We build and run pallet warehouses for hire, where machines work two shifts a day and tenants change often.
We need an automated storage stacker crane for one aisle, supplied with the racks, rails and power line around it.

1. We will take 120 aisles a year. This is a middle-priced product: cost counts, but so does a stopped aisle.
2. It handles pallets to JIS Z 0601 T11, 1,100 x 1,100 mm, with up to 1,000 kg on the forks.
3. An aisle holds at least 170 pallets. At least 140 places must take loads 1,200 mm high, pallet included. The rest may be limited to 700 mm.
4. Each aisle, with storage on both sides, may fill 34 m by 4.7 m of floor under 10.5 m of clear height.
5. From the front of the aisle it must store a pallet in the slowest place to reach, and be back for the next, within 75 s.
6. Our hand-over stations stand at the front end, on either side. Their pallet supports lie 780 mm above the floor. We will set their distance from the aisle to suit you.
7. The floor is a flat concrete slab. You may anchor to it, but not cut pits. Keep the pressure under any foot below 1.5 N/mm².
8. The supply is 400 V, three-phase, 14 kW.
9. Nobody works in the aisle. It is fenced, and opening the gate cuts the power. A failure in the lifting gear must not drop the load, and a failure of the controls must not send the machine through the end of the aisle.
10. The hall is dry, reaches 40 °C in summer and is full of cardboard dust.
11. Wheel bearings, motors and lifting gear must be replaceable with the machine in its aisle.
12. Our site crane lifts 4 t.

# The design

## What one pallet asks of 9 m of steel

The worst case is a full pallet reached out sideways at the top level. A pallet 1,100 wide needs an aisle of about 1,400, so it moves 1,350 from the aisle's middle to its place. That gives 1,000 x 9.81 x 1.35 = 13.2 kN m, or about 14.6 with the forks' own weight.

I estimate the carriage with its forks at 645 kg, so the hoist carries 1,645 x 9.81 = 16.1 kN. The crane weighs about 3,400 kg, and 4,400 loaded.

## Choices that set the layout

| Choice | Taken | Rejected, and why |
|---|---|---|
| Masts | Two, with the carriage between them | One 250 x 250 x 8 mast carries 16.1 kN x 1.1 m = 17.7 kN m all the time, and leans about 30 mm along the aisle with the load up |
| Forks | Two moving stages, 675 each | One slide 1,300 long would leave its base before it reached 1,350 |
| Pallet places | Two rails per pallet, with the forks passing between | On cross beams the forks must enter the pallet. They are 70 deep and need a 100 stroke, and the pallet is only 144 high |
| Hoist | One rope in two falls | One fall pulls 16.1 kN on a 60 kN rope, a factor of 3.7. Two falls give 7.4 |

## Fitting the pallets in

Sixteen bays of 1,450, six levels and two sides make 192 places. The load rails' tops lie at 780, level with the stations, then from 1,730 upward at 1,450. The upper five levels leave 1,450 - 60 - 50 = 1,340 for a load on raised forks. The lowest leaves 840.

Each pallet reaches 67 past the inner edge of each rail. A rail of 60 x 40 x 2 sees about 153 MPa under half a pallet. An inner aisle post carries about 32 kN, which its 200 mm square foot spreads to 0.8 N/mm².

Stringers, cross ties and braces are bolted between welded frames. Outriggers carry the top rail past the front rack, so the crane can serve the stations.

## Keeping the masts upright

The front mast is 250 square and the rear one 200 square, both with 8 mm walls. Forks out, each takes 7.3 kN m, which is 20 MPa in the rear mast. Stiffness matters more: the rails hold that mast sideways at foot and top but let it tilt, so 7.3 kN m turns it by up to ML/3EI, about 4 mm at the load.

Polyurethane rollers grip a top rail, which shifts on its ties to plumb the masts. Side rollers stand 540 apart in height on each mast's 50 mm guide, and bear 7.3 / 0.54 = 13.5 kN.

## Three drives

| Axis | Needs | Has |
|---|---|---|
| Travel, 2 m/s | 4,400 kg x 0.5 m/s² = 2.2 kN, plus rolling | 4 kW at 10.5:1: 1.9 kN rated, 2.8 peak |
| Lift, 0.33 m/s | 16.1 kN | 7.5 kW at 28.5:1: 21 kN |
| Forks, 0.5 m/s | 1,115 kg x 0.5 m/s² = 0.6 kN, plus rolling | 1.5 kW at 30:1, limited to 2.2 kN by a slip coupling |

All three are hollow-shaft gearmotors with spring brakes. Torque arms in rubber bushes hold them, so nothing needs aligning.

The rope runs from a 250 drum over the top beam, under both ends of the carriage and up to a load cell. Each end therefore hangs on the same 8 kN.

## Forks that reach both ways

A pinion drives two gears under each middle slide, so one is always in mesh with its rack. Leaf chains double the stroke for the top slide. If one fork jams, a chain sees 2.2 kN and breaks at 18.

At full reach the outer base rollers carry 4.9 x 1,270 / 530 / 2 = 5.9 kN each. Their rating is 13 kN, so they are wear parts.

## When something fails

A governor trips at 0.5 m/s and sets a safety gear on the front mast. A shaft and two rods set the rear one with it. Each is rated 25 kN.

At the aisle's ends the crane meets slow-down cams, then a final switch, then buffers. It brings ½ x 4,400 x 2.01² = 8.9 kJ, and each pair of buffers takes 12. The stop circuit drops two contactors without help from the controller, and the brakes close. They also close when the warehouse's gate switch cuts the power.

The buffers stop the crane at 8 m/s², but the forks grip a pallet only to 4. So it slides 90 mm into a low guard rail on the carriage, and pushes with 1,000 x (8 - 4) = 4 kN. A rail of 30 x 2 tube would yield at 2.2 kN. This one is 40 x 4, and its two legs yield at 2 x 5.5 cm³ x 235 N/mm² / 390 mm = 6.6 kN. As the pallet arrives at 0.85 m/s, the rail will still bend, and the carriage's ribs stand 16 mm behind it.

At its highest working position, a 1,200 load has 220 mm of room under the top beam. The lift's limit switches act only 265 above that position, which would leave the load cell's overload switch to stop it. So the upper cam of the final switch trips 30 above it. Of the 190 left, the carriage needs about 120 to stop from 0.33 m/s: 66 in 0.2 s of switching, and 54 at 1 m/s².

## Pieces and how they are made

At 120 a year no special tooling pays.

| Pieces | Material | Process |
|---|---|---|
| Rack frames, ties, braces | S235 section, flat, angle and plate | Sawn and drilled, plates cut by laser; frames welded |
| Masts, bottom beam, bearers | S355 box | Sawn, welded |
| Mast feet, caps and seats | S355 plate | Laser; faced after welding, so the masts stand square |
| Carriage ends, cheeks, webs | S355 plate | Laser, welded |
| Middle slides | 42CrMo4 | Milled; raceways induction hardened |
| Top slides | S235 plate | Folded; bands inside milled, as a fold can't place rollers |
| Toothed racks, gears | 42CrMo4 | Cut or hobbed, hardened |
| Wheels; wheel and fork shafts | 42CrMo4; C45 | Turned; shaft seats ground |
| Cabinet shell | DC01; floor S235 | Laser, folded, powder coated |
| Decks | Aluminium 5052 | Laser, folded |

Gearmotors, bearings, rollers, rope, chains, buffers, floor rail, fall-arrest rail and electrics are bought, but for two circuit boards.

## Power and signals

Four conductor bars beside the top rail feed collectors on the beam's nose. The supply drops inside the front mast to the cabinet. The hoist and travel motors' power leads and encoder leads run in separate ducts along the bottom beam. A trailing cable hangs from a trough on the rear mast to the carriage.

## Building it and keeping it running

The crane is assembled lying on trestles: chassis, carriage, masts, top beam, cabinet. On site the rail is levelled on shims, the frames are stood up and bolted together, and the crane is raised by its eyes and rolled in. The end buffers follow, then the switchgear and the cabinet's covers.

Wheel and drum bearings sit in bolted cartridges with threads for jack screws. The crane must be jacked to change a wheel bearing.

The ladder climbs to 8,600, so a fall-arrest rail runs up its middle. It is bolted to lugs that are welded on seven rungs. A fall pulls with up to 6 kN, and if only two rungs share that, each sees 3,000 x 400 / 4 / 1,020 = 294 MPa, where they yield at 355.

## Check against the brief

| Need | Verdict |
|---|---|
| 1. Volume, cost | No tooling needed; not costed, which must still be done. Life in two shifts isn't shown, and has to be worked out for rollers, wheels and rope |
| 2. 1,000 kg, T11 | Met: each middle slide bends with 4.9 kN x 0.74 m = 3.6 kN m, and 3.6 kN m / 27 cm³ = 133 MPa, where it yields at 650; sag at the fork tips to be tested against 50 mm of clearance |
| 3. Places | Met: 192, of which 160 take 1,200 high |
| 4. Space | Met: 30.6 x 4.19 m, 9.46 m high |
| 5. 75 s | About 60 s: two runs of 21.6 s, as lifting 6.85 m governs, and two fork cycles of 8.4 s. To be tested, with the grip of the one driven wheel |
| 6. Stations | Met: fork tops pass from 730 to 830. Pallets must stand with their middle 1,350 from the aisle's |
| 7. Slab | Posts met: 0.8 N/mm², or 1.1 if one frame took the crane's whole sideways push. The rail's shims average 1.0 if one wheel takes 60%. The rail's foot alone would press with 26 kN / (108 x 120) = 2.0, so the sole plate's thickness must be worked out to spread that; the peak right under the rail is to be tested |
| 8. Supply | Met in steady running: (5.7 + 4) / 0.85 = 11.4 kW plus controls. Starting peaks to be measured |
| 9. Failures | The buffers can take the energy. They stop the crane with about 8.9 kJ / (0.3 m x 0.85) = 35 kN, or 8 m/s², so the pull on its claws and the rail's clips must be worked out before any trial. Its hold on the rail is to be tested, as are the safety gears. Wood on steel grips only to about 0.4 x 9.81 = 4 m/s², so the pallet will slide into the carriage's low guard rails, and their catch is to be tested too |
| 10. Heat, dust | Heat: two fans cool the cabinet; to be tested at 40 °C. Dust: missed, as the cabinet's air inlets have no filters and it must be cleaned out regularly. Filter mats must cover the inlets, and the fans' flow through them has to be worked out for 40 °C |
| 11. Service | Cartridges, gearmotors and rope come off in place; to be tried on the first crane. A safe way up to the ladder is missed, as its steps are lacking |
| 12. 4 t | Met: 3.4 t, estimated |

These weak spots remain:
- Fork racks and chains are open and greased, so dust means regular cleaning.
- Load height isn't checked on the crane. The buyer's stations must check it; we have yet to ask for that.
- Masts and posts have a butt weld at mid-height, because our saw takes 6 m.
- The floor rail's four joints are welded on site.
- The ladder's first rung is 1,400 up, above the cabinet, so a fitter needs a step. Fixed steps must lead up to it, and how they can pass the cabinet without shutting in its covers and display has to be worked out. The model below still lacks these steps and the cabinet's filter mats, and must not be released without them.
- Only the outer posts are braced along the aisle between floor and head. The aisle posts lean on them through the load rails, and that stability needs its own proof before release.
- With the forks out, the crane pushes the top rail sideways with 14.6 / 9.1 = 1.6 kN. The outriggers have no plan bracing, so their sway is to be tested.
- The photocells that look for a stored pallet sit 110 above the fork tops. With a load raised 50 over the rails they look 160 above them, over an empty pallet 144 high. So the controls check the place from the lower fork position first.

design.py (build123d, millimetres) builds the pieces and their assembly, and ends with product, the parts list, where each made piece names the folder of its shop programs. Its other words: bodies: what moves as one, the first standing still; joins: how the copies of a body hold; joints: a tree, each at 0 in the pose drawn; stops: copies that meet at the end of a range; couples: gears, screws, belts and cables; cables: drawn only; order: each copy with the way it comes from, and how far; show: about six seconds of the product at work; stands: false if it is held, hung or bolted down; mounted: what a wall, door or bench holds; part_of: the larger machine; carries: the load of its use; yearly: how many are made in a year; spec: the ratings, loads, sizes and flows of such a product; drives: what moves each axis; tools: tool points with their payload. Part 1 of 7:

FILE: design.py
"""Twin-mast pallet stacker crane, 1,000 kg, with its aisle's rails, conductor line, racks and outriggers.

x runs across the aisle, y along it, z up. The origin lies on the floor between the masts, with the crane at home.
It works unmanned in a fenced aisle, whose gate cuts the conductor line: so wheels, rope and forks have no guards.
"""
import math

from build123d import *


# ---- Axes
TRAVEL = 25000
LIFT = 7300
FORK_TOP, LEVEL_PITCH, PICK_STROKE = 730, 1450, 100
STAGE_STROKE = 690  # each fork stage: 675 of work and 15 in reserve
PAYLOAD_KG = 1000  # on a pallet JIS Z 0601 T11, 1,100 x 1,100

# ---- Fasteners: ISO 273 clearance holes, and heads and nuts by their standards. Screws and studs without a nut go in with thread locker.
CLEAR = {3: 3.4, 4: 4.5, 5: 5.5, 6: 6.6, 8: 9, 10: 11, 12: 13.5, 16: 17.5, 20: 22}
HEXAGON = {6: (10, 4, 5.2), 8: (13, 5.3, 6.8), 10: (16, 6.4, 8.4), 12: (18, 7.5, 10.8), 16: (24, 10, 14.8), 20: (30, 12.5, 18)}  # flats, head, nut
CAP_HEAD = {3: (5.5, 2.5), 4: (7, 3), 5: (8.5, 4), 6: (10, 5), 8: (13, 6), 10: (16, 8)}  # head, key
BUTTON_HEAD = {5: (9.5, 2.75, 3), 6: (10.5, 3.3, 4), 8: (14, 4.4, 5)}  # head, height, key
THIN_NUT, NYLON_RING = {10: 5, 12: 6, 16: 8}, {6: 1.8, 10: 3, 12: 3.6, 16: 4.8, 20: 6}  # heights: ISO 4035, and what ISO 7040 adds
SUNK_HEAD = 13.44  # ISO 10642 M6
CLINCH_HOLE = 6.4  # self-clinching nut M5
SENSOR_THREAD = 18  # IEC 60947-5-2 barrel M18 x 1
SENSOR_NOSE, PHOTOCELL_NOSE, SENSOR_BACK, SENSOR_GAP = 45, 20, 28, 4
TAB_T = 6  # tabs that carry a sensor or a gland, whose thin lock nuts aren't drawn
FACING = 2  # stock on a plate that is milled flat after welding

# ---- Floor rail, DIN 5901 S30, held by clips on sole plates that shims level and slots line up
RAIL_H, RAIL_HEAD, RAIL_WEB, RAIL_FOOT, RAIL_TOE, RAIL_ROOT = 108, 60.3, 12.3, 108, 7, 18
RAIL_LENGTH, RAIL_COUNT, RAIL_START = 5940, 5, -2160  # it runs on under the buffers' whole stroke
SOLE_W, SOLE_L, SOLE_T, SOLE_PITCH, SOLE_COUNT, SOLE_INSET = 420, 120, 10, 985, 31, 75
SOLE_HOLE_X, SOLE_HOLE_Y, SOLE_SLOT, SOLE_SHIM_W, SHIM_T = 85, 28, (38, 18), 240, 2
SOLE_ANCHORS, CLIP_BOLTS = ([(-SOLE_HOLE_X, y), (SOLE_HOLE_X, y)] for y in (-SOLE_HOLE_Y, SOLE_HOLE_Y))
SOLE_TOP = SHIM_T + SOLE_T
RAIL_TOP = SOLE_TOP + RAIL_H
RAIL_CLIP_W, RAIL_CLIP_H, RAIL_CLIP_NOSE, RAIL_CLIP_HEEL, RAIL_CLIP_SLOT = 50, 20, 38, 116, 20
ANCHOR_HOLE, RAIL_PLAY = 14, 0.6
FLOOR_CAM_L, END_CAM_L, FLOOR_CAM_W, FLOOR_CAM_H, FLOOR_CAM_T = 4300, 550, 80, 120, 12  # they are bolted on the sole plates, level with the rail
FLOOR_CAM_PITCHES, CAM_BOLT_X, END_CAM_BOLT_Y = 22, 160, 35  # the two floor cams lie so many sole plates apart
SLOW_ZONE = (TRAVEL + FLOOR_CAM_L - FLOOR_CAM_PITCHES * SOLE_PITCH) / 2  # over a floor cam the crane slows down; from 2 m/s it stops in 2,900
FINAL_TRAVEL = 30  # so far past either end of the travel, an end cam trips the final switch
TRAVEL_SWITCH_X, TRAVEL_SWITCH_Y = 200, -700

# ---- End stops: low boxes on the floor, which pass under the cabinet's skirt
STAND_W, STAND_H, STAND_L, STAND_T, STAND_LEAD, STAND_LAND = 400, 145, 350, 25, 70, 10
STAND_RIB_T, STAND_ANCHORS = 12, [(x, y) for x in (-60, 60) for y in (90, 270)]
# Each holds a buffer on either side of the rail. The loaded crane brings 9 kJ at full speed, and is stopped with 35 kN
BUFFER_X, BUFFER_Z, BUFFER_D, BUFFER_ROD, BUFFER_STROKE, BUFFER_GAP = 148, 92, 63, 28, 300, 60
BUFFER_HEAD_D, BUFFER_HEAD, BUFFER_FLANGE, BUFFER_FLANGE_T = 50, 25, 90, 15
BUFFER_L, BUFFER_TAIL = 440, 300  # before and behind its flange
BUFFER_HOLES = [(x, y) for x in (-33, 33) for y in (-33, 33)]
REFLECTOR, REFLECTOR_T, REFLECTOR_Z, REFLECTOR_POST_W, REFLECTOR_POST_T = 160, 4, 470, 80, 10  # the range finder's target, on the far stand
REFLECTOR_SCREWS = [(0, -65), (0, 65)]

# ---- Rack frames: each is welded and painted in the shop, with its feet, heads, pads, load arms and rails
POST, POST_WALL, POST_X, OUTER_POST_X, POST_TOP = 75, 3, 750, 1990, 9400
FIRST_POST_Y, BAY, BAYS = 860, 1450, 16
LAST_POST_Y = FIRST_POST_Y + BAYS * BAY
POST_FOOT, POST_FOOT_T = 200, 12
POST_ANCHORS = [(0, -72), (0, 72)]
POST_LENGTH = (POST_TOP - POST_FOOT_T) / 2  # two lengths, butt welded, as the saw takes 6,000 at most
DIAGONAL, DIAGONAL_WALL, DIAGONAL_RISE, DIAGONALS, FIRST_NODE_Z = 40, 2, 1070, 7, 30
TOP_DIAGONAL_Z, TOP_DIAGONAL_RISE, FRAME_TIE, FRAME_TIE_Z = 7700, 1600, 25, 9375
LEVELS = [780] + [1730 + k * LEVEL_PITCH for k in range(5)]  # the tops of the load rails
LOAD_ARM_H, LOAD_ARM_T, LOAD_ARM_REACH, LOAD_ARM_BOLT = 60, 10, 250, 60  # an arm crosses each post at each level, and holds a rail's end on either side
LOAD_RAIL_W, LOAD_RAIL_WALL, LOAD_RAIL_Y = 40, 2, 222  # a pallet laps 67 over each of two rails, and the forks pass between them
LOAD_ARM_Z = [z - LOAD_ARM_H / 2 for z in LEVELS]
POST_HEAD, POST_HEAD_T, HEAD_BOLT = 160, 12, 62
BOLT_PAD_L, BOLT_PAD_W, BOLT_PAD_T, PAD_BOLT = 90, 50, 15, 22

# ---- What is bolted between the frames on site: stringers and cross ties under the heads, and angles as lengthwise ties and braces
TIE_Z, ACCESS_HOLE = POST_TOP - POST, 18
ANGLE, ANGLE_T, ANGLE_GAUGE, ANGLE_END = 50, 4, 30, 20
BACK_TIE_Z, BACK_TIE_BAYS = LOAD_ARM_Z[1:], 4
BRACED_BAYS, BRACE_OFFSET, TOP_BRACE_Z = (0, BAYS - 1), 75, 9250  # these are braced at the back and on top; over the aisle

# ---- Outriggers, top rail and conductor line
OUTRIGGER, BRACE, BRACE_ANGLE, BRACE_REACH = 2600, 60, 37, 2500
BRACE_FOOT_L, BRACE_FOOT_TOP, BRACE_FOOT_T, BRACE_BOLTS, OUTRIGGER_BOLTS = 180, 50, 8, [(0, -65), (0, -110)], (HEAD_BOLT, HEAD_BOLT + 200)
TOP_RAIL, TOP_RAIL_T, TOP_RAIL_BAYS, TOP_RAIL_GAP, RAIL_LEAD = 90, 9, 4, 2, 200  # top rail and conductor line start so far before the first tie
TIE_CLAMP_X, TIE_CLAMP_BOLT, TIE_CLAMP_W, TIE_CLAMP_T = 50, 52, 60, 12  # the top rail shifts along its ties to plumb the masts
HANGER_H, HANGER_L, HANGER_PLAY, EXPANSION, JOINT_CLIP_L = 20, 30, 0.05, 10, 100  # one under each tie; the middle one of each length holds it fast
CONDUCTOR_X, CONDUCTOR_Z, CONDUCTOR_W, CONDUCTOR_H, CONDUCTOR_PITCH, CONDUCTOR_SLOT, CONDUCTOR_LIP = -300, TIE_Z - HANGER_H, 90, 28, 20, 14, 4
CONDUCTOR_L, CONDUCTOR_COUNT = TOP_RAIL_BAYS * BAY - EXPANSION, 5

# ---- Bottom frame
BOTTOM, BOTTOM_WALL, BOTTOM_Z = 250, 10, 140
BOTTOM_FRONT, BOTTOM_REAR = -1280, 1660
BOTTOM_TOP = BOTTOM_Z + BOTTOM
FLANGE_W, FLANGE_H, FLANGE_T, FLANGE_RISE = 360, 280, 20, 10
FLANGE_BOLTS = [(x, z) for x in (-152, 152) for z in (-100, 0, 100)]
FLANGE_DOWELS = [(-152, -50), (152, 50)]
DUCT_W, DUCT_H, DUCT_WALL, DUCT_FRONT, DUCT_REAR = 40, 60, 2, -1120, 1000
POWER_DUCT_Z, SIGNAL_DUCT_Z = 300, 230
DUCT_X = (BOTTOM + DUCT_W) / 2
PAD, LANDING_PAD = (75, 50, 12, 37), (100, 60, 16, 45)  # the lift's upper and lower rubber buffers: diameter, height, stud and its length

# ---- Wheel heads, about the axle
WHEEL_D, WHEEL_W, WHEEL_HUB_D, WHEEL_HUB_W = 280, 90, 120, 110
AXLE_Z = RAIL_TOP + WHEEL_D / 2
WHEEL_SINK = 0.03
HEAD_HALF, HEAD_GAP, HEAD_TOP, HEAD_LID_T, CHEEK_T = 200, 140, 150, 12, 20
HEAD_W = HEAD_GAP + 2 * CHEEK_T
HEAD_LID_HOLES = [(x, y) for y in (-150, 150) for x in (-45, 45)]
GUIDE_PLATE_T, GUIDE_PLATE_L, GUIDE_PLATE_Z, GUIDE_ROLLER_Y = 25, 110, 4 - WHEEL_D / 2, 175
HEAD_BOTTOM = GUIDE_PLATE_Z + GUIDE_PLATE_T
CLAW_T, CLAW_WING_X, CLAW_WING_Z = 20, 180, (64, 125)  # each claw's wing meets a buffer, and clears the floor's anchors and cams
CLAW_HOLES = [(58, -85), (58, 5)]
FRONT_AXLE_Y = BOTTOM_FRONT - 2 * FLANGE_T - HEAD_HALF
REAR_AXLE_Y = BOTTOM_REAR + 2 * FLANGE_T + HEAD_HALF

# ---- Shafts and bearing cartridges of wheels and drum: 22210-2RS, seal DIN 3760 50 x 72 x 8
JOURNAL_D, SHAFT_D, COLLAR_D, COLLAR_W = 50, 60, 70, 10
PRESS, TIGHT, SHRINK, SLIP = 0.02, 0.04, 0.08, 0.03  # ground fits: an inner ring, an outer ring that turns, a wheel, a keyed hub or an outer ring that stands
END_FLOAT = 0.5  # behind each outer ring, which is a sliding fit in its cartridge
BEARING_D, BEARING_W, BEARING_RING_D, BEARING_IN, BEARING_RACE, BEARING_RIB = 90, 28, 62, 18, 2, 4
SPIGOT_D, SPIGOT_PLAY, CARTRIDGE_D, CARTRIDGE_T, CARTRIDGE_NOSE_D, CARTRIDGE_NOSE = 120, 0.12, 180, 15, 105, 24
SEAL_D, SEAL_W, SHAFT_SLOT = 72, 8, 64
CARTRIDGE_HOLES = [(x, y) for x in (-53, 53) for y in (-53, 53)]
JACK_HOLES = [(-66, -38), (66, 38)]  # two M8 screws push a cartridge off
ARM_L, ARM_T, ARM_OUT = 165, 12, 48  # each torque arm rides in a rubber bush on a welded pin
POST_D, POST_SPIGOT, POST_SPIGOT_L, POST_TAP, WELD_PLAY = 50, 40, 12, 26, 0.4
ARM_BUSH_BORE, ARM_BUSH_D, ARM_BUSH_L, ARM_EYE_D, ARM_EYE_L, ARM_WASHER = 30, 56, 50, 70, 44, (37, 13, 3)
DRIVE_KEY, FORK_KEY = (14, 9, 5.5, 3.8), (8, 7, 4, 3.3)  # DIN 6885: width, height, depth in shaft, depth in hub
DRIVE_KEY_L = 110

# ---- Helical-bevel gearmotors with brake and encoder, IEC frames 112, 132 and 90
TRAVEL_DRIVE = dict(kw=4, rpm=1440, ratio=10.5, bore=JOURNAL_D, key=DRIVE_KEY, sleeve=70, width=150, radius=100, neck=175, holes=53, screw=12, motor=220, stator=240, cowl=170, box=112)
HOIST_DRIVE = dict(kw=7.5, rpm=1450, ratio=28.5, bore=JOURNAL_D, key=DRIVE_KEY, sleeve=70, width=200, radius=125, neck=200, holes=53, screw=12, motor=258, stator=320, cowl=200, box=120)
FORK_DRIVE = dict(kw=1.5, rpm=1420, ratio=30, bore=25, key=FORK_KEY, sleeve=42, width=120, radius=68, neck=100, holes=34, screw=8, motor=174, stator=190, cowl=130, box=98, slip_nm=220)
QUILL_OUT = 17  # each hollow shaft ends in a collar with a set screw
GEARING_EFFICIENCY, OVERLOAD, ENCODER_D, ENCODER_L = 0.94, 1.5, 58, 45

# ---- Masts
FRONT_MAST, REAR_MAST, MAST_WALL, MAST_FACE = 250, 200, 8, 975
FRONT_MAST_Y, REAR_MAST_Y = -MAST_FACE - FRONT_MAST / 2, MAST_FACE + REAR_MAST / 2
FOOT_W, FOOT_L, FOOT_T = 400, 300, 25 - FACING
FOOT_BOLTS = [(x, y) for x in (-165, 165) for y in (-115, -40, 40, 115)]
FOOT_DOWELS = [(-165, 0), (165, 0)]
GUSSET_W, GUSSET_H, GUSSET_T, GUSSET_Y = 70, 150, 12, 78
BEAM_Z, BEAM_H, BEAM_W = 9000, 200, 200
CAP_W, CAP_L, CAP_T, CAP_HOLE = 380, 260, FOOT_T, 120
CAP_BOLTS = [(x, y) for x in (-160, 160) for y in (-100, -40, 40, 100)]
REAR_CAP_Y = MAST_FACE + REAR_MAST + 5 - CAP_L / 2
MAST_Z, MAST_TOP = BOTTOM_TOP + 2 * FOOT_T, BEAM_Z - 2 * CAP_T
MAST_LENGTH = (MAST_TOP - MAST_Z) / 2  # two lengths, butt welded and dressed flush, as the saw takes 6,000 at most
GUIDE, GUIDE_END = 50, 20
GUIDE_FACE = MAST_FACE - GUIDE
STOP_LUG_X, STOP_LUG_Y, STOP_LUG_W, STOP_LUG_T, STOP_GAP = 62, 885, 56, 25, 80
FLAG_W, FLAG_H, CAM_H, FLAG_T, FLAG_SCREW_Y, FLAG_SCREW_EDGE = 85, 80, 300, 3, -1010, 20
# At a flag the upper lift switch stops the forks under a pallet, the lower one with the pallet raised; only a cam covers both.
FLAG_Z, CAM_Z = [2000 + k * LEVEL_PITCH for k in range(5)], [1050, 8215]
FINAL_CAM, FINAL_CAM_Y, FINAL_LIFT = (40, 150, 15), 1015, (-10, LEVELS[-1] + PICK_STROKE / 2 - FORK_TOP + 30)  # on the rear mast: they trip the final switch at these lifts, the upper one 30 above the highest working position
GOVERNOR_Y, GOVERNOR_Z, TENSIONER_Z, GOVERNOR_R, GOVERNOR_OUT, GOVERNOR_BOLT, GOVERNOR_T = -1080, 8700, 760, 100, 45, 130, 10
GROMMET_HOLE, GROMMET_BORE, FEED_Z = 50, 40, 900
RESISTOR, RESISTOR_Z, RESISTOR_PLATE_T = (160, 480, 120), 900, 8  # in the open air, left of the rear mast
BEAM_BONDS, MAST_BOND, TOP_BOND = [(-1200, 355), (-1150, 355)], (-1112, 600), (-1450, 9135)  # y and z of the frame's earth screws, on bare lands

# ---- Ladder
RUNG_PITCH, RUNG_COUNT, FIRST_RUNG_Z, RUNG_D, RUNG_WALL, RUNG_L = 300, 25, 1400, 25, 3, 400
STILE_W, STILE_D, LADDER_WALL, LADDER_OUT = 32, 40, 2, 230
LOWER_LADDER, UPPER_LADDER = (1280, 4840), (4850, 8800)
FALL_RAIL_W, FALL_RAIL_D, FALL_RAIL_OUT, FALL_BOLT_OUT, FALL_LUG_H, FALL_LUG_T, FALL_RUNGS = 30, 20, 45, 30, 40, 12, range(0, RUNG_COUNT, 4)  # every fourth rung has a lug for the fall-arrest rail
LADDER_BRACKET_Z, LADDER_BRACKET_H, LADDER_BRACKET_T = [1330, 4780, 4910, 8650], 60, 8
STILE_SLEEVE_D, STILE_SLEEVE_L, STILE_SLEEVE_HOLE = 16, STILE_W - LADDER_WALL + 1, 16.5
LADDER_Y = -MAST_FACE - FRONT_MAST - LADDER_OUT

# ---- Cable trough and conduit on the rear mast
TROUGH_X, TROUGH_W, TROUGH_D, TROUGH_T, TROUGH_Z, TROUGH_TOP = 495, 120, 60, 3, 560, 3900
STAY, STAY_WALL, STAY_FROM, STAY_TO, STAY_Z = 50, 3, -20, 600, [880, 2150, 3720, 3850]
CONDUIT_X, CONDUIT_D, CONDUIT_WALL, CONDUIT_HOLE = 215, 32, 2, 32.5
STAY_Y, TROUGH_Y = MAST_FACE + REAR_MAST + STAY / 2, MAST_FACE + REAR_MAST - TROUGH_D / 2

# ---- Top beam
BEAM_FRONT, BEAM_REAR, BEAM_WEB_T, BEAM_FLANGE_T = -1650, 1420, 8, 10
BEAM_GAP, BEAM_TOP = BEAM_W - 2 * BEAM_WEB_T, BEAM_Z + BEAM_H
NOSE_L, NOSE_H = 300, 100
EYE_Y, EYE_W, EYE_H, EYE_HOLE = [-950, 900], 200, 85, 40
END_PLATE_W, END_PLATE_EAR, END_PLATE_SLOT, END_PLATE_JAW, END_PLATE_MOUTH, END_PLATE_T = 260, 100, 30, 60, 130, 10
BRIDGE_W, BRIDGE_L, BRIDGE_T = 240, 180, 20
BRIDGE_Y = (BEAM_FRONT + BRIDGE_L / 2, BEAM_REAR - BRIDGE_L / 2)  # against the end plates
TOP_ROLLER_D, TOP_ROLLER_W, TOP_PLAY = 100, 40, 0.5
COLLECTOR_Y, COLLECTOR_ARM_Z, COLLECTOR_ARM_W, COLLECTOR_ARM_TIP, COLLECTOR_ARM_T, COLLECTOR_ARM_END = -1595, 9160, 110, 50, 12, -368
FEED_BOX_X, FEED_BOX = -170, (80, 100, 60)
FEED_HOLE_Y, FEED_HOLE_Z = -1400, 9110
ANCHOR_PAD_L, ANCHOR_PAD_T, SOCKET_L, SOCKET_STUD = 100, 20, 230, 32
SOCKET_Z = BEAM_Z - ANCHOR_PAD_T - THIN_NUT[16]

# ---- Rope, sheaves on SL04 5008 bearings, and drum
ROPE_D, SHEAVE_PITCH_D, SHEAVE_D, SHEAVE_W, SHEAVE_HUB_D, SHEAVE_HUB_W = 10, 220, 244, 36, 100, 50
GROOVE_R, GROOVE_FLARE = 5.5, 22.5
SHEAVE_BORE, SHEAVE_BEARING_W, SHEAVE_RING_D, SHEAVE_LIP_D, PIN_D = 68, 38, 52, 62, 40
CLIP_D, CLIP_T, CLIP_SLOT = 71, 2.5, 2.65  # DIN 472 68 x 2.5
PIN_HOLE, PIN_OVER, SPACER_D, SPACER_WALL = 40.5, 14, 50, 4.5
KEEPER_L, KEEPER_W, KEEPER_T, KEEPER_BITE, KEEPER_SCREW = 90, 25, 6, 6, 30  # DIN 15058
KEEPER_OFFSET = PIN_D / 2 - KEEPER_BITE + KEEPER_W / 2
FALL_Y, RISE_Y = 820, 1400
SHEAVE_Y, BACK_SHEAVE_Y = FALL_Y - SHEAVE_PITCH_D / 2, RISE_Y - SHEAVE_PITCH_D / 2
TOP_SHEAVE_Z, LOW_SHEAVE_Z = 9064, 605
GUARD_D, GUARD_GAP, GUARD_ANGLES = 12, 3, (15, 45, 75)  # bars under the carriage's sheaves keep a slack rope in
DRUM_PITCH_D, DRUM_D, DRUM_BORE, DRUM_L, DRUM_LEAD, DEAD_TURNS = 250, 248, 220, 288, 12, 3
DRUM_GROOVE_R = 5.3  # DIN 15061
DRUM_GUARD_L, DRUM_GUARD_H, DRUM_GUARD_T = 280, 56, 10  # above and below the drum, 4 clear of the rope
DISC_D, DISC_T, ROPE_CLAMP_R, ROPE_CLAMP_SPAN, ROPE_CLAMP_T = 300, 12, 78, 40, 18
ROPE_SQUEEZE = 1.5  # the clamp's groove is so much shallower than the rope
ROPE_SLOT_R, ROPE_SLOT_FROM, ROPE_SLOT_ARC = 129, 155, 55
DRUM_Y, DRUM_Z = RISE_Y + DRUM_PITCH_D / 2, 600
HOIST_GAP, HOIST_BED_T, HOIST_FRONT, HOIST_TOP, HOIST_TIE, HOIST_TIE_WALL, HOIST_TIE_AT = 370, 20, -170, 280, 60, 4, (0, 220)
HOIST_W = HOIST_GAP + 2 * CHEEK_T

# ---- Carriage
END_Y, END_T, WING_X, WING_TOP, NOTCH_X, NOTCH_Z, UPRIGHT_X, UPRIGHT_TOP = 858, 12, 510, 810, 200, 487, 130, 1160
END_BACK = END_Y + END_T
BUFFER_FOOT = 110  # the loaded carriage sinks 12 into its buffers at rest and 28 from full speed, and has room for 49
BEARER_X, BEARER_W, BEARER_H, BEARER_WALL, BEARER_TOP = 450, 100, 120, 6, 474
CROSS_D, CROSS_H, CROSS_WALL, CROSS_L, CROSS_TOP = 50, 100, 5, 1020, 800
RIB_D, RIB_TIP, RIB_Z, RIB_KNEE = 220, 40, 464, 710
STRUT_W, STRUT_H, STRUT_L = 20, 30, 2 * (END_Y - RIB_D)  # they keep the sheaves apart against the rope's pull
BLOCK_W, BLOCK_H, BLOCK_T, BLOCK_STEP, BLOCK_Z = 200, 160, 50, 100, [530, UPRIGHT_TOP - 10]  # the upper blocks hang upside down, to spread the side rollers
BLOCK_SCREWS = [(-60, 78), (60, 78), (0, 22)]
BLOCK_Y = END_BACK + SHIM_T
SIDE_ROLLER_Z, FACE_ROLLER_Z, BLOCK_CORNER = 40, 130, 5
TRACK_D, TRACK_W, TRACK_STUD, TRACK_COLLAR, FACE_PLAY = 52, 24, 20, 0.8, 1
SIDE_D, SIDE_W, SIDE_STUD, SIDE_STUD_L, ECCENTRIC, LOCK_SCREW_L, SIDE_PLAY = 90, 35, 24, 45, 1, 16, 0.3  # with the forks out, 13.5 kN each, where DIN 15070 allows 16.6
SAFETY_Z, SAFETY_BOLT_X, LEVER_OUT, LEVER_T = 910, 55, 56, 12
TRIP_X, TRIP_Z, TRIP_D, TRIP_PIN, CRANK_L, CRANK_W, TRIP_ROD_L = -250, 515, 16, 4, 110, 32, 340  # a shaft and two rods tie the safety gears' levers together
ROD_END_D, ROD_END_W, ROD_END_L, ROD_END_TAP = 28, 14, 43, 20  # ISO 12240-4, M10
LIFT_SWITCH_Y, LIFT_SWITCH_Z, FINAL_SWITCH_Z = -960, [FLAG_Z[0] - LEVELS[1] + FORK_TOP + s * PICK_STROKE / 2 for s in (-1, 1)], 780
LIFT_SWITCH_X = FRONT_MAST / 2 + FLAG_T + SENSOR_GAP + SENSOR_NOSE
FINAL_SWITCH_X = REAR_MAST / 2 + FINAL_CAM[2] + SENSOR_GAP + SENSOR_NOSE
HOOP, HOOP_WALL, HOOP_R, HOOP_Y, HOOP_TOP = 40, 4, 90, 660, 865  # low guard rails, level with the pallet: they catch it when the crane runs into its buffers
HOOP_HOLE, HOOP_BORE, HOOP_IN_Z, HOOP_OUT_Z = 18, 15, 530, 700
EYE_ARM_Z, EYE_ARM_ROOT, EYE_ARM_X, EYE_ARM_H, EYE_ARM_T, EYE_ARM_BEND, EYE_ARM_LEG = 840, 350, 598, 50, 4, 6, 52
BAY_EYE_ANGLE, BAY_EYE_OUT = 30, 30
OVERHANG_X, LOAD_EYE = 570, (300, 100)
DECK_TOP, DECK_T, DECK_BEND, DECK_LOW = 692, 3, 4.5, 390
MID_DECK_W, SIDE_DECK_W, SIDE_DECK_Y, DECK_SCREW_Z = 340, 190, 485, 420
MID_DECK_SCREW, SIDE_DECK_SCREW = 120, 60
JUNCTION_X, JUNCTION_Z, JUNCTION, JUNCTION_WALL, JUNCTION_LID_T = 290, 690, (280, 230, 110), 3, 6
JUNCTION_SCREWS = [(x, z) for x in (-95, 95) for z in (-70, 70)]
JUNCTION_LID_SCREWS = [(x, z) for x in (-132, 132) for z in (-107, 107)]
JUNCTION_TERMINALS, JUNCTION_BOARD_Y = (20, 48), -35  # above the terminals, 64 are left to fan out the trailing cable
ENTRY_OUT, ENTRY_PITCH, TRAILING_ENTRY_X = 45, 11.5, 60
# The leads that leave the junction box, from left to right, with the poles of their sockets on the sensor board
LEADS = {"REAR_GEAR": 4, "FINAL_LIFT": 4, "FRONT_GEAR": 4, "END_RIGHT": 3, "END_LEFT": 3, "REAR_CENTRE": 4, "FRONT_CENTRE": 4, "LEVEL_LOW": 3, "LEVEL_HIGH": 3, "LOAD": 3,
         "MOTOR": 0, "ENCODER": 6, "LEFT_BAY": 3, "LEFT_OVERHANG": 3, "RIGHT_BAY": 3, "RIGHT_OVERHANG": 3}
POLE_PITCH, PLUG_GAP, PLUG_ROW, PLUG_H = 3.5, 3, 28, 10
PLUG_WIDTHS = [poles and poles * POLE_PITCH + PLUG_GAP for poles in LEADS.values()]
PLUGS = {lead: (sum(PLUG_WIDTHS[:k]) + (PLUG_WIDTHS[k] - sum(PLUG_WIDTHS)) / 2, -PLUG_ROW) for k, lead in enumerate(LEADS) if LEADS[lead]}
SUPPLY_PLUG, SAFETY_PLUG, TRUNK_PLUG = (-100, PLUG_ROW), (-50, PLUG_ROW), (45, PLUG_ROW)
TRAY_W, TRAY_H, TRAY_T, TRAY_Z = 200, 30, 2, 468  # the leads lie in it under the forks, 190 from the rope
TIE_HOLE, RIB_TIES, END_TIES = 12, [(-819, z) for z in range(640, 1100, 130)], [(JUNCTION_X, z) for z in (590, 660)]  # for cable ties
TRAILING_Y, TRAILING_X = 950, 230

# ---- Telescopic forks, about each fork's middle
FORK_Y, FORK_L = 275, 1300
TOP_W, TOP_H, TOP_T, TOP_BEND, TOP_WALL, TOP_BAND = 180, 70, 8, 12, 6.5, 48  # after folding, a band inside each leg is milled down to TOP_WALL
MIDDLE_W, MIDDLE_H, MIDDLE_WEB, MIDDLE_PLAY = 165, 50, 8, 1
ROLLER_Z, ROLLER_D, ROLLER_W, ROLLER_STUD, ROLLER_COLLAR, RACE_PLAY, RACE_SLACK = 680, 32, 14, 12, 0.6, 0.6, 0.15
MOUTH_L, MOUTH_RISE, MOUTH_R = 20, 1.5, 5  # the raceways' lead-in; a loaded slide's end roller hangs 0.6 low
ROLLER_X, GLIDER_X = [-610, -80, 80, 610], [-350, 350]
GLIDER_D, GLIDER_PEG, GLIDER_PEG_L, GLIDER_PLAY, GLIDER_LEAD = 28, 12, 6, 0.35, 2
BASE_GAP, BASE_T, BASE_TOP, BASE_BELLY, BASE_TIP = 65, 12, 694, 530, 590
BASE_FACE = BASE_GAP / 2 + BASE_T
BASE_STUD_L, SLIDE_STUD_L = (math.ceil(wall + THIN_NUT[ROLLER_STUD]) for wall in (BASE_T, TOP_WALL))
RACE_DEPTH = ROLLER_COLLAR + ROLLER_W + RACE_PLAY
RACE_H = ROLLER_D + 2 * RACE_SLACK
MIDDLE_TOP = ROLLER_Z + MIDDLE_H / 2
SEAT_W, SEAT_L, SEAT_T, SHOE_T, SHOE_BLOCK_W, SHOE_BLOCK_H, BEAD_ROOM = BEARER_W, 270, 16 - FACING, 12, 60, 135, 9
SHOE_BOLTS, SHOE_DOWEL = [(x, y) for x in (-28, 28) for y in (-115, 115)], (0, 115)
SHOE_Z = BEARER_TOP + SEAT_T
BASE_Z = SHOE_Z + SHOE_T
BASE_BOLT_Z, BASE_DOWEL_Z, FORK_DOWEL, BASE_DOWEL_L, SHOE_DOWEL_L = [535, 610], 572, 10, 90, 24
MODULE, TEETH, GEAR_W, BACKLASH, MESH_ANGLE = 4, 25, 20, 0.25, 15.6
PITCH_D = MODULE * TEETH
RACK_W, RACK_H = 25, 35
RACK_SCREW_X, RACK_TAP = [-500, -300, -100, 100, 300, 500], 13
RACK_BACK = MIDDLE_TOP - MIDDLE_WEB
GEAR_X, GEAR_Z = PITCH_D * math.cos(math.radians(MESH_ANGLE)), RACK_BACK - RACK_H + MODULE - PITCH_D / 2
PINION_Z = GEAR_Z - PITCH_D * math.sin(math.radians(MESH_ANGLE))
GEAR_PHASE = 90 + 2 * MESH_ANGLE - 180 / TEETH
GEAR_HUB_D, GEAR_HUB_W, PINION_HUB_D, PINION_ENDS = 40, 61.6, 46, (-11.5, 24.5)  # with its hub on one side, the pinion goes in beside the gears' teeth
BUSH_BORE, BUSH_D, BUSH_L, BUSH_FLANGE_D, BUSH_FLANGE_T = 20, 23, 16.5, 30, 1.5
GEAR_PIN_L, GEAR_PIN_THREAD, GEAR_PIN_TIP, GEAR_PIN_NECK = 80, 16, 22, 4.8  # shoulder screw ISO 7379 20 x 80
CROSS_SHAFT_D, CROSS_SHAFT_END = FORK_DRIVE["bore"], 360
COUPLING_D, COUPLING_L, COUPLING_HUB_D, COUPLING_HUB_L, COUPLING_Y = 80, 166, 66, 45, 63
UNIT_BOLT_X, UNIT_T, UNIT_H, UNIT_RING_D = 49.5, 14, 36, 34  # oval flange bearing unit ISO 3228, size 205
FORK_DRIVE_Y = -FORK_Y + BASE_FACE + ARM_OUT + ARM_T
SHORT_KEY_L, LONG_KEY_L = 36, 80
CHAIN_D, CHAIN_W, CHAIN_LANE = 11, 9, 19  # leaf chain ISO 4347 LL0822: it breaks at 18 kN, eight times what the slip coupling lets through
PULLEY_X, PULLEY_Z, PULLEY_D, PULLEY_RIM, PULLEY_W, PULLEY_STUD, PULLEY_STUD_L = 610, 683, 52, 2, 12, 12, 20
CHAIN_R = (PULLEY_D + CHAIN_D) / 2
PULLEY_SLOT_L, PULLEY_SLOT_W = 75, 14
CHAIN_BOLT, CHAIN_BOLT_L, CHAIN_BOLT_HEAD, CHAIN_BOLT_IN = 8, 45, 22, 20
CHAIN_LUG_X, CHAIN_LUG_H, CHAIN_LUG_T, TAKE_UP = 590, 30, 12, 9  # two nuts here take up each chain, and set the top slide
RACK_STOP_X, TOP_STOP_Y, STOP_PLAY = 560, 36, 0.2
LUG_L, LUG_H, LUG_T = 40, 16, 18
CLEAT_L, CLEAT_W, CLEAT_T, CLEAT_X, CLEAT_Y = 72, 36, 15, 600, 28
CLEAT_HOLES = [(-22, -7), (22, -7)]
TOP_STOP_X = STAGE_STROKE - CLEAT_X + CLEAT_L / 2 + CAP_HEAD[8][0] / 2 + STOP_PLAY
BASE_STOP_X = STAGE_STROKE - RACK_STOP_X + CAP_HEAD[8][0] / 2 + STOP_PLAY
VANE, VANE_X = (40, 28, 15), 230  # on each top slide; its switch is on within 20 of the centre, and sees no other metal
FORK_TAB_Z, FORK_TAB_W, FORK_TAB_T, FORK_TAB_BEND = 640, 40, 4, 6
END_SWITCH, END_SWITCH_X, END_SWITCH_OUT, END_SWITCH_GAP = (26, 40, 12), 20, 8, 3  # the rear middle slide uncovers one at a reach of 1,260, and both at 1,340
END_SWITCH_HOLES, END_SWITCH_SEAT = [(-8, 30), (8, 30)], 8.5

# ---- Cabinet: a white body against the mast, and a step lower a pale front box with the display
CABINET_W, CABINET_FRONT, CABINET_STEP, CABINET_BACK, CABINET_LOW, DESK_TOP, CABINET_TOP = 480, -1860, -1700, -1256, 150, 920, 1020
SHEET_T, RETURN, ROOF_T, FLOOR_T, PLATE_T, SEAM = 2, 32, 3, 4, 5, 3
CABINET_Y, CABINET_L = (CABINET_STEP + CABINET_BACK) / 2, CABINET_BACK - CABINET_STEP
FLOOR_Z = AXLE_Z + HEAD_TOP + HEAD_LID_T
FLOOR_TOP, DESK_Z, ROOF_Z = FLOOR_Z + FLOOR_T, DESK_TOP - ROOF_T, CABINET_TOP - ROOF_T
GRILLE, GRILLE_AT, LOUVRES = (110, 160, 14), (45, 250), 9
DISPLAY, DISPLAY_Z, DISPLAY_RIM, DISPLAY_T = (290, 175), 780, 20, 6
DISPLAY_SCREWS = [(x, z) for x in (-135, 135) for z in (-77, 77)]
BUTTON_Z, BUTTON_HOLE, STOP_X, ISOLATOR_X, LAMP_X = 970, 22.3, 170, -170, [40, 100]
COVER_SCREW_IN, CABINET_LUG, CABINET_LUG_T, DESK_SCREW_X = 18, 32, 4, 220
COVER_SCREW_Z = [FLOOR_TOP + CABINET_LUG / 2, ROOF_Z - CABINET_LUG / 2]
KEYHOLE, GRIP, GRIP_Z = 11, (100, 34, 20), 760  # each cover hangs on its two top screws, and is lifted off by a grip
FANS, FAN_BORE, FAN_PITCH, FAN, FAN_H = [(165, -1700), (-165, -1700)], 115, 105, 120, 38  # they carry off 630 W at 12 K
GLAND_X, BIG_GLAND, SMALL_GLAND = 205, 32, 16
BIG_GLANDS = [(GLAND_X, -1410), (GLAND_X, -1470), (-GLAND_X, -1410)]
SMALL_GLANDS = [(x, y) for x in (GLAND_X, -GLAND_X) for y in (-1530, -1570)] + [(-GLAND_X, y) for y in (-1360, -1460, -1495)] + [(GLAND_X, -1360)]
EARTH_Z, PLATE_EARTH_Y, COVER_EARTH_Y, FRONT_EARTH_Y, EARTH_STUD_L, EARTH_LUG_T, EARTH_LUG_L, EARTH_LUG_D = 450, -1766, -1610, -1800, 16, 1.7, 18, 5.5
PLATE_FRONT, PLATE_STEP, PLATE_BACK, PLATE_ARCH = -1786, -1590, -1330, 530
BIG_INVERTER, SMALL_INVERTER = (140, 260, 165), (108, 150, 140)
INVERTER_Z, INVERTER_Y, FORK_INVERTER_Y, LUG_OUT, LUG_RISE = 740, [-1705, -1555], -1410, 10, 5
DIN_L, DIN_W, DIN_H, DIN_Y, DIN_Z, DIN_SCREW = 330, 35, 7.5, -1620, [900, 745, 575], 155  # rail EN 60715 TH 35
DIN_ROWS = list(zip((PLATE_BACK - DIN_L / 2, DIN_Y, DIN_Y), DIN_Z))  # the top row lies behind the step
DEVICES = {  # width, height, depth, row, and y of each
    "Breaker": (54, 85, 70, 0, [-1613]), "Main contactor": (45, 85, 90, 0, [-1561, -1514]), "Brake contactor": (45, 60, 60, 0, [-1467, -1420, -1373]),
    "Power supply": (63, 125, 115, 1, [-1733]), "PLC": (150, 100, 75, 1, [-1615]), "Safety relay": (45, 100, 115, 1, [-1512]), "Terminal strip": (280, 50, 45, 2, [-1620])}
BOARD_T, BOARD_HOLE, BOARD_EDGE, STANDOFF_H = 1.6, 3.2, 5, 10
BRAKE_BOARD, BRAKE_BOARD_AT, SENSOR_BOARD = (100, 110), (-1390, 745), (240, 90)
BRAKE_INPUT_X, BRAKE_OUTPUT_X = 20, (30, 0, -30)

UP, DOWN, LEFT, RIGHT, FORE, AFT = (0, 0, 1), (0, 0, -1), (-1, 0, 0), (1, 0, 0), (0, -1, 0), (0, 1, 0)
STANDING = (Align.CENTER, Align.CENTER, Align.MIN)
SIDES = (-1, 1)


# ======================================================================== places and features

def flat(x=0, y=0, z=0, turn=0):
    return Location((x, y, z), (0, 0, turn))


def aimed(at, z, x=None):
    """A place whose own z points along z."""
    return Plane(at, x_dir=x or (AFT if abs(z[0]) > 0.9 else RIGHT), z_dir=z).location


def lengthwise(x=0, y=0, z=0):
    """For a plate that stands along the aisle: its x is y, its y is up, its thickness runs to the right."""
    return aimed((x, y, z), RIGHT)


def crosswise(x=0, y=0, z=0):
    """For a plate that stands across the aisle: its x is x, its y is up, its thickness runs to the front."""
    return aimed((x, y, z), FORE)


def holes(d, points):
    with Locations(*points):
        Circle(d / 2, mode=Mode.SUBTRACT)


def drill(d, depth, places):
    """Holes that enter at each place and run against its z."""
    with Locations(*places):
        Cylinder(d / 2, depth, align=(Align.CENTER, Align.CENTER, Align.MAX), mode=Mode.SUBTRACT)


def block(x0, x1, y0, y1, z0, z1, mode=Mode.ADD):
    with Locations((min(x0, x1), min(y0, y1), min(z0, z1))):
        Box(abs(x1 - x0), abs(y1 - y0), abs(z1 - z0), align=Align.MIN, mode=mode)


def barrel(d, z0, z1, at=Location(), mode=Mode.ADD):
    with Locations(at * Pos(0, 0, z0)):
        Cylinder(d / 2, z1 - z0, align=STANDING, mode=mode)


def hexagon(flats, z=0):
    with BuildSketch(Plane.XY.offset(z)) as sketch:
        RegularPolygon(flats / 2, 6, major_radius=False)
    return sketch.sketch


def box_section(w, h, wall):
    """Cold-formed hollow section EN 10219."""
    with BuildSketch() as sketch:
        RectangleRounded(w, h, 2 * wall)
        RectangleRounded(w - 2 * wall, h - 2 * wall, wall, mode=Mode.SUBTRACT)
    return sketch.sketch


def half_section(points):
    """A closed outline of (radius, z), to revolve about z."""
    with BuildSketch(Plane.XZ) as sketch:
        Polygon(*points, align=None)
    return sketch.sketch


def channel_section(w, h, t, r, plane=Plane.XY):
    """Sheet folded to a U: w wide outside, its back on y = 0, its legs reaching to y = h."""
    with BuildSketch(plane) as sketch:
        Polygon((-w / 2, h), (-w / 2, 0), (w / 2, 0), (w / 2, h), (w / 2 - t, h), (w / 2 - t, t), (t - w / 2, t), (t - w / 2, h), align=None)
        fillet(sketch.vertices().group_by(Axis.Y)[0], r + t)
        fillet([v for v in sketch.vertices() if abs(v.Y - t) < 1e-6], r)
    return sketch.sketch


def channel_bar(w, h, wall, length):
    """A sawn length of stock channel along z: w wide, its back on y = 0."""
    with BuildPart() as channel:
        with BuildSketch():
            Rectangle(w, h, align=(Align.CENTER, Align.MIN))
            with Locations((0, wall)):
                Rectangle(w - 2 * wall, h, align=(Align.CENTER, Align.MIN), mode=Mode.SUBTRACT)
        extrude(amount=length)
    return channel.part


def box_tube(w, h, wall, length, *drilled):
    """A sawn length of hollow section along z; drilled: (diameter, places) of holes through one wall."""
    with BuildPart() as tube:
        extrude(box_section(w, h, wall), length)
        for d, places in drilled:
            drill(d, wall, places)
    return tube.part


def round_tube(d, wall, length):
    with BuildPart() as tube:
        with BuildSketch():
            Circle(d / 2)
            Circle(d / 2 - wall, mode=Mode.SUBTRACT)
        extrude(amount=length)
    return tube.part


def flat_bar(w, h, length):
    with BuildPart() as bar:
        Box(w, h, length, align=STANDING)
    return bar.part


def plate(w, length, t, *drilled, corner=0, middle=(0, 0)):
    """A rectangular plate on z = 0; drilled: (diameter, points) of its holes."""
    with BuildPart() as part:
        with BuildSketch():
            with Locations(middle):
                RectangleRounded(w, length, corner) if corner else Rectangle(w, length)
            for d, points in drilled:
                holes(d, points)
        extrude(amount=t)
    return part.part


def turned(profile):
    with BuildPart() as part:
        revolve(half_section(profile), Axis.Z)
    return part.part


def lug_holes(size):
    """The two screws of a unit whose lugs stand out above and below it."""
    return [(s * (size[0] / 2 - 15), s * (size[1] / 2 + LUG_OUT)) for s in SIDES]


def corners(size, edge):
    return [(sx * (size[0] / 2 - edge), sy * (size[1] / 2 - edge)) for sx in SIDES for sy in SIDES]


# ======================================================================== the aisle

SOLES_Y = [RAIL_START + SOLE_INSET + k * SOLE_PITCH for k in range(SOLE_COUNT)]
CAM_X = TRAVEL_SWITCH_X + FLOOR_CAM_T / 2
FLOOR_CAMS_Y = [TRAVEL_SWITCH_Y + y for y in (SLOW_ZONE - FLOOR_CAM_L, TRAVEL - SLOW_ZONE)]  # where each starts
END_CAMS_Y = [TRAVEL_SWITCH_Y + y for y in (-FINAL_TRAVEL, TRAVEL + FINAL_TRAVEL + END_CAM_L)]  # where each ends
FLOOR_CAM_BOLTS = [aimed((CAM_X - CAM_BOLT_X, FLOOR_CAM_T, y - FLOOR_CAMS_Y[0]), AFT) for y in SOLES_Y if 0 < y - FLOOR_CAMS_Y[0] < FLOOR_CAM_L]
END_CAM_BOLTS = [aimed((CAM_X - CAM_BOLT_X, FLOOR_CAM_T, END_CAMS_Y[0] - SOLES_Y[1] + s * END_CAM_BOLT_Y), AFT) for s in SIDES]


def make_sole_plate():
    with BuildPart() as sole:
        with BuildSketch():
            RectangleRounded(SOLE_W, SOLE_L, 10)
            with Locations(*SOLE_ANCHORS):
                SlotOverall(*SOLE_SLOT, mode=Mode.SUBTRACT)
            holes(10, CLIP_BOLTS)
            holes(8, [(CAM_BOLT_X, 0)] + [(-CAM_BOLT_X, s * END_CAM_BOLT_Y) for s in SIDES])
        extrude(amount=SOLE_T)
    return sole.part


def make_sole_shim():
    # It slides in past the anchors; the pack, as thick as the slab wants, is drawn as one
    with BuildPart() as shim:
        with BuildSketch():
            RectangleRounded(SOLE_SHIM_W, SOLE_L, 10)
            with Locations(*[(x, y + SOLE_L / 2) for x, y in SOLE_ANCHORS]):
                SlotCenterToCenter(SOLE_L, SOLE_SLOT[1], rotation=90, mode=Mode.SUBTRACT)
        extrude(amount=SHIM_T)
    return shim.part


def angle_section(w, h, t):
    with BuildSketch() as sketch:
        Polygon((0, 0), (w, 0), (w, t), (t, t), (t, h), (0, h), align=None)
    return sketch.sketch


def drilled_angle(w, h, t, z0, z1, d, places):
    """A sawn length of rolled angle, with holes through the leg that lies on y = 0."""
    with BuildPart() as angle:
        extrude(Pos(0, 0, z0) * angle_section(w, h, t), z1 - z0)
        drill(d, t, places)
    return angle.part


def make_floor_cam():
    return drilled_angle(FLOOR_CAM_W, FLOOR_CAM_H, FLOOR_CAM_T, 0, FLOOR_CAM_L, CLEAR[8], FLOOR_CAM_BOLTS)


def make_end_cam():
    return drilled_angle(FLOOR_CAM_W, FLOOR_CAM_H, FLOOR_CAM_T, 0, END_CAM_L, CLEAR[8], END_CAM_BOLTS)


STAND_WALL, BUFFERS = STAND_H - STAND_T, [(s * BUFFER_X, BUFFER_Z) for s in SIDES]


def make_buffer_base():
    length = STAND_LEAD + STAND_L + STAND_LAND
    return plate(STAND_W + 2 * STAND_LAND, length, STAND_T, (CLEAR[20], STAND_ANCHORS), corner=STAND_LAND, middle=(0, length / 2 - STAND_LEAD))


def make_buffer_post():
    return plate(STAND_W, STAND_WALL, STAND_T, (BUFFER_D + 2, BUFFERS), (10, [(x + dx, z + dz) for x, z in BUFFERS for dx, dz in BUFFER_HOLES]), middle=(0, STAND_T + STAND_WALL / 2))


def make_buffer_rib():
    return flat_bar(STAND_RIB_T, STAND_WALL, STAND_L - STAND_T - STAND_RIB_T)


def make_buffer_back():
    return flat_bar(STAND_RIB_T, STAND_WALL, STAND_W)


def make_reflector_post():
    height = REFLECTOR_Z + REFLECTOR / 2 - STAND_T
    return plate(REFLECTOR_POST_W, height, REFLECTOR_POST_T, (6, REFLECTOR_SCREWS), middle=(0, (REFLECTOR - height) / 2))


def gusset(w, h, t, land=15):
    with BuildPart() as part:
        with BuildSketch():
            Polygon((0, 0), (w, 0), (w, land), (land, h), (0, h), align=None)
        extrude(amount=t)
    return part.part


def make_post_foot():
    return plate(POST_FOOT, POST_FOOT, POST_FOOT_T, (ANCHOR_HOLE, POST_ANCHORS), corner=10)


def make_post():
    return box_tube(POST, POST, POST_WALL, POST_LENGTH)


def make_post_head():
    """It closes the post. Stringers and ties are bolted under it, and plan braces on its corners."""
    return plate(POST_HEAD, POST_HEAD, POST_HEAD_T, (10, [(i * HEAD_BOLT, j * HEAD_BOLT) for i in (-1, 0, 1) for j in (-1, 0, 1) if i or j]), corner=10)


def make_bolt_pad():
    return plate(BOLT_PAD_L, BOLT_PAD_W, BOLT_PAD_T, (10, [(s * PAD_BOLT, 0) for s in SIDES]))


FRAME_DEPTH = OUTER_POST_X - POST_X


def load_arm(behind, bolts=()):
    """A flat bar that is welded across a post; at the rack's back it is tapped for the lengthwise ties."""
    return plate(LOAD_ARM_REACH + behind, LOAD_ARM_H, LOAD_ARM_T, *[(10, [(x, 0)]) for x in bolts], middle=((LOAD_ARM_REACH - behind) / 2, 0))


def make_load_arm():
    return load_arm(LOAD_ARM_REACH)


def make_back_arm():
    return load_arm(LOAD_ARM_REACH, (-LOAD_ARM_BOLT, LOAD_ARM_BOLT))


def make_end_arm():
    return load_arm(POST / 2)


def make_back_end_arm():
    return load_arm(POST / 2, [LOAD_ARM_BOLT])


def make_load_rail():
    return box_tube(LOAD_RAIL_W, LOAD_ARM_H, LOAD_RAIL_WALL, FRAME_DEPTH + POST)


HANGER_AT = POST_X + CONDUCTOR_X


def top_member(span, bolts, hangers=()):
    """A length of post section between two posts that stand span apart; its holes are measured from the first post's middle.

    Each screw sits inside it and clamps one wall, and goes in through a wider hole in the wall opposite.
    """
    def in_wall(side, spots):
        return [aimed((0, side * POST / 2, z - POST / 2), (0, side, 0)) for z in spots]
    return box_tube(POST, POST, POST_WALL, span - POST, (CLEAR[10], in_wall(1, bolts)), (ACCESS_HOLE, in_wall(-1, bolts) + in_wall(1, hangers)), *[(CLEAR[8], in_wall(-1, [z])) for z in hangers])


def make_stringer():
    return top_member(BAY, (HEAD_BOLT, BAY - HEAD_BOLT))


def make_cross_tie():
    return top_member(2 * POST_X, (HEAD_BOLT, 2 * POST_X - HEAD_BOLT), [HANGER_AT])


def make_outrigger_strut():
    return top_member(OUTRIGGER + POST, [HEAD_BOLT])


def make_outrigger_tie():
    return top_member(2 * POST_X, [z for bolt in OUTRIGGER_BOLTS for z in (bolt, 2 * POST_X - bolt)], [HANGER_AT])

def make_outrigger_cleat():
    """Welded on a strut's tip; two screws make a stiff corner with the tie."""
    length = POST / 2 + OUTRIGGER_BOLTS[-1] + ANGLE_END
    return plate(length, BRACE, POST_HEAD_T, (10, [(x, 0) for x in OUTRIGGER_BOLTS]), middle=((length - POST) / 2, 0))


def brace_plate(t, hole):
    return plate(BRACE + 10, BRACE_FOOT_L, t, (hole, BRACE_BOLTS), middle=(0, BRACE_FOOT_TOP - BRACE_FOOT_L / 2))


def make_brace_pad():
    return brace_plate(BOLT_PAD_T, 10)


def make_brace_foot():
    return brace_plate(BRACE_FOOT_T, CLEAR[10])


def angle_bolts(*spots):
    return [aimed((ANGLE_GAUGE, ANGLE_T, z), AFT) for z in spots]


def rack_angle(places):
    return drilled_angle(ANGLE, ANGLE, ANGLE_T, -ANGLE_END, places[-1].position.Z + ANGLE_END, CLEAR[10], places)


BRACE_RUN, PLAN_RUN = BAY - 2 * PAD_BOLT, BAY - 2 * HEAD_BOLT
BACK_BRACE_Z = [(z - LEVEL_PITCH + BRACE_OFFSET, z - BRACE_OFFSET) for z in BACK_TIE_Z] + [(BACK_TIE_Z[-1] + BRACE_OFFSET, TOP_BRACE_Z)]
ANGLE_BOLTS = {"Back tie": angle_bolts(*[k * BAY for k in range(BACK_TIE_BAYS)], BACK_TIE_BAYS * BAY - 2 * LOAD_ARM_BOLT),
               **{name: angle_bolts(0, math.hypot(BRACE_RUN, high - low)) for name, (low, high) in (("Back brace", BACK_BRACE_Z[0]), ("Top back brace", BACK_BRACE_Z[-1]))},
               **{name: angle_bolts(0, math.hypot(PLAN_RUN, across - 2 * HEAD_BOLT)) for name, across in (("Aisle plan brace", 2 * POST_X), ("Rack plan brace", FRAME_DEPTH))}}


def make_back_tie():
    return rack_angle(ANGLE_BOLTS["Back tie"])


def make_back_brace():
    return rack_angle(ANGLE_BOLTS["Back brace"])


def make_top_back_brace():
    return rack_angle(ANGLE_BOLTS["Top back brace"])


def make_aisle_plan_brace():
    return rack_angle(ANGLE_BOLTS["Aisle plan brace"])


def make_rack_plan_brace():
    return rack_angle(ANGLE_BOLTS["Rack plan brace"])


def mitred_tube(size, wall, length, mitres):
    with BuildPart() as tube:
        extrude(Pos(0, 0, -size) * box_section(size, size, wall), length + 2 * size)
        for z, mitre, keep in zip((0, length), mitres, (Keep.TOP, Keep.BOTTOM)):
            split(bisect_by=Plane((0, 0, z), z_dir=(-math.tan(math.radians(mitre)), 0, 1)), keep=keep)
    return tube.part


FRAME_GAP = FRAME_DEPTH - POST


def diagonal_cut(rise):
    """The length and mitres of a diagonal that rises so far from one post's middle to the other's."""
    angle = math.atan(rise / FRAME_DEPTH)
    return FRAME_GAP / math.cos(angle), (math.degrees(angle),) * 2


def make_diagonal():
    return mitred_tube(DIAGONAL, DIAGONAL_WALL, *diagonal_cut(DIAGONAL_RISE))


def make_top_diagonal():
    return mitred_tube(DIAGONAL, DIAGONAL_WALL, *diagonal_cut(TOP_DIAGONAL_RISE))


def make_frame_tie():
    return box_tube(FRAME_TIE, FRAME_TIE, DIAGONAL_WALL, FRAME_GAP)


BRACE_LENGTH = BRACE_REACH / math.cos(math.radians(BRACE_ANGLE))
BRACE_MITRES = (BRACE_ANGLE, BRACE_ANGLE - 90)  # plumb against its foot, level under the strut


def make_outrigger_brace():
    return mitred_tube(BRACE, POST_WALL, BRACE_LENGTH, BRACE_MITRES)


TIE_CLAMP_HOLES = [(0, s * TIE_CLAMP_BOLT) for s in SIDES]


def top_rail(z0, z1, ties):
    """A bolt passes on either side of each tie; where two lengths meet under a tie, each has one of them."""
    spots = [tie + y for tie in ties for _, y in TIE_CLAMP_HOLES if z0 < tie + y < z1]
    return drilled_angle(TOP_RAIL, TOP_RAIL, TOP_RAIL_T, z0, z1, CLEAR[12], [aimed((TIE_CLAMP_X + TOP_RAIL_T / 2, TOP_RAIL_T, z), AFT) for z in spots])
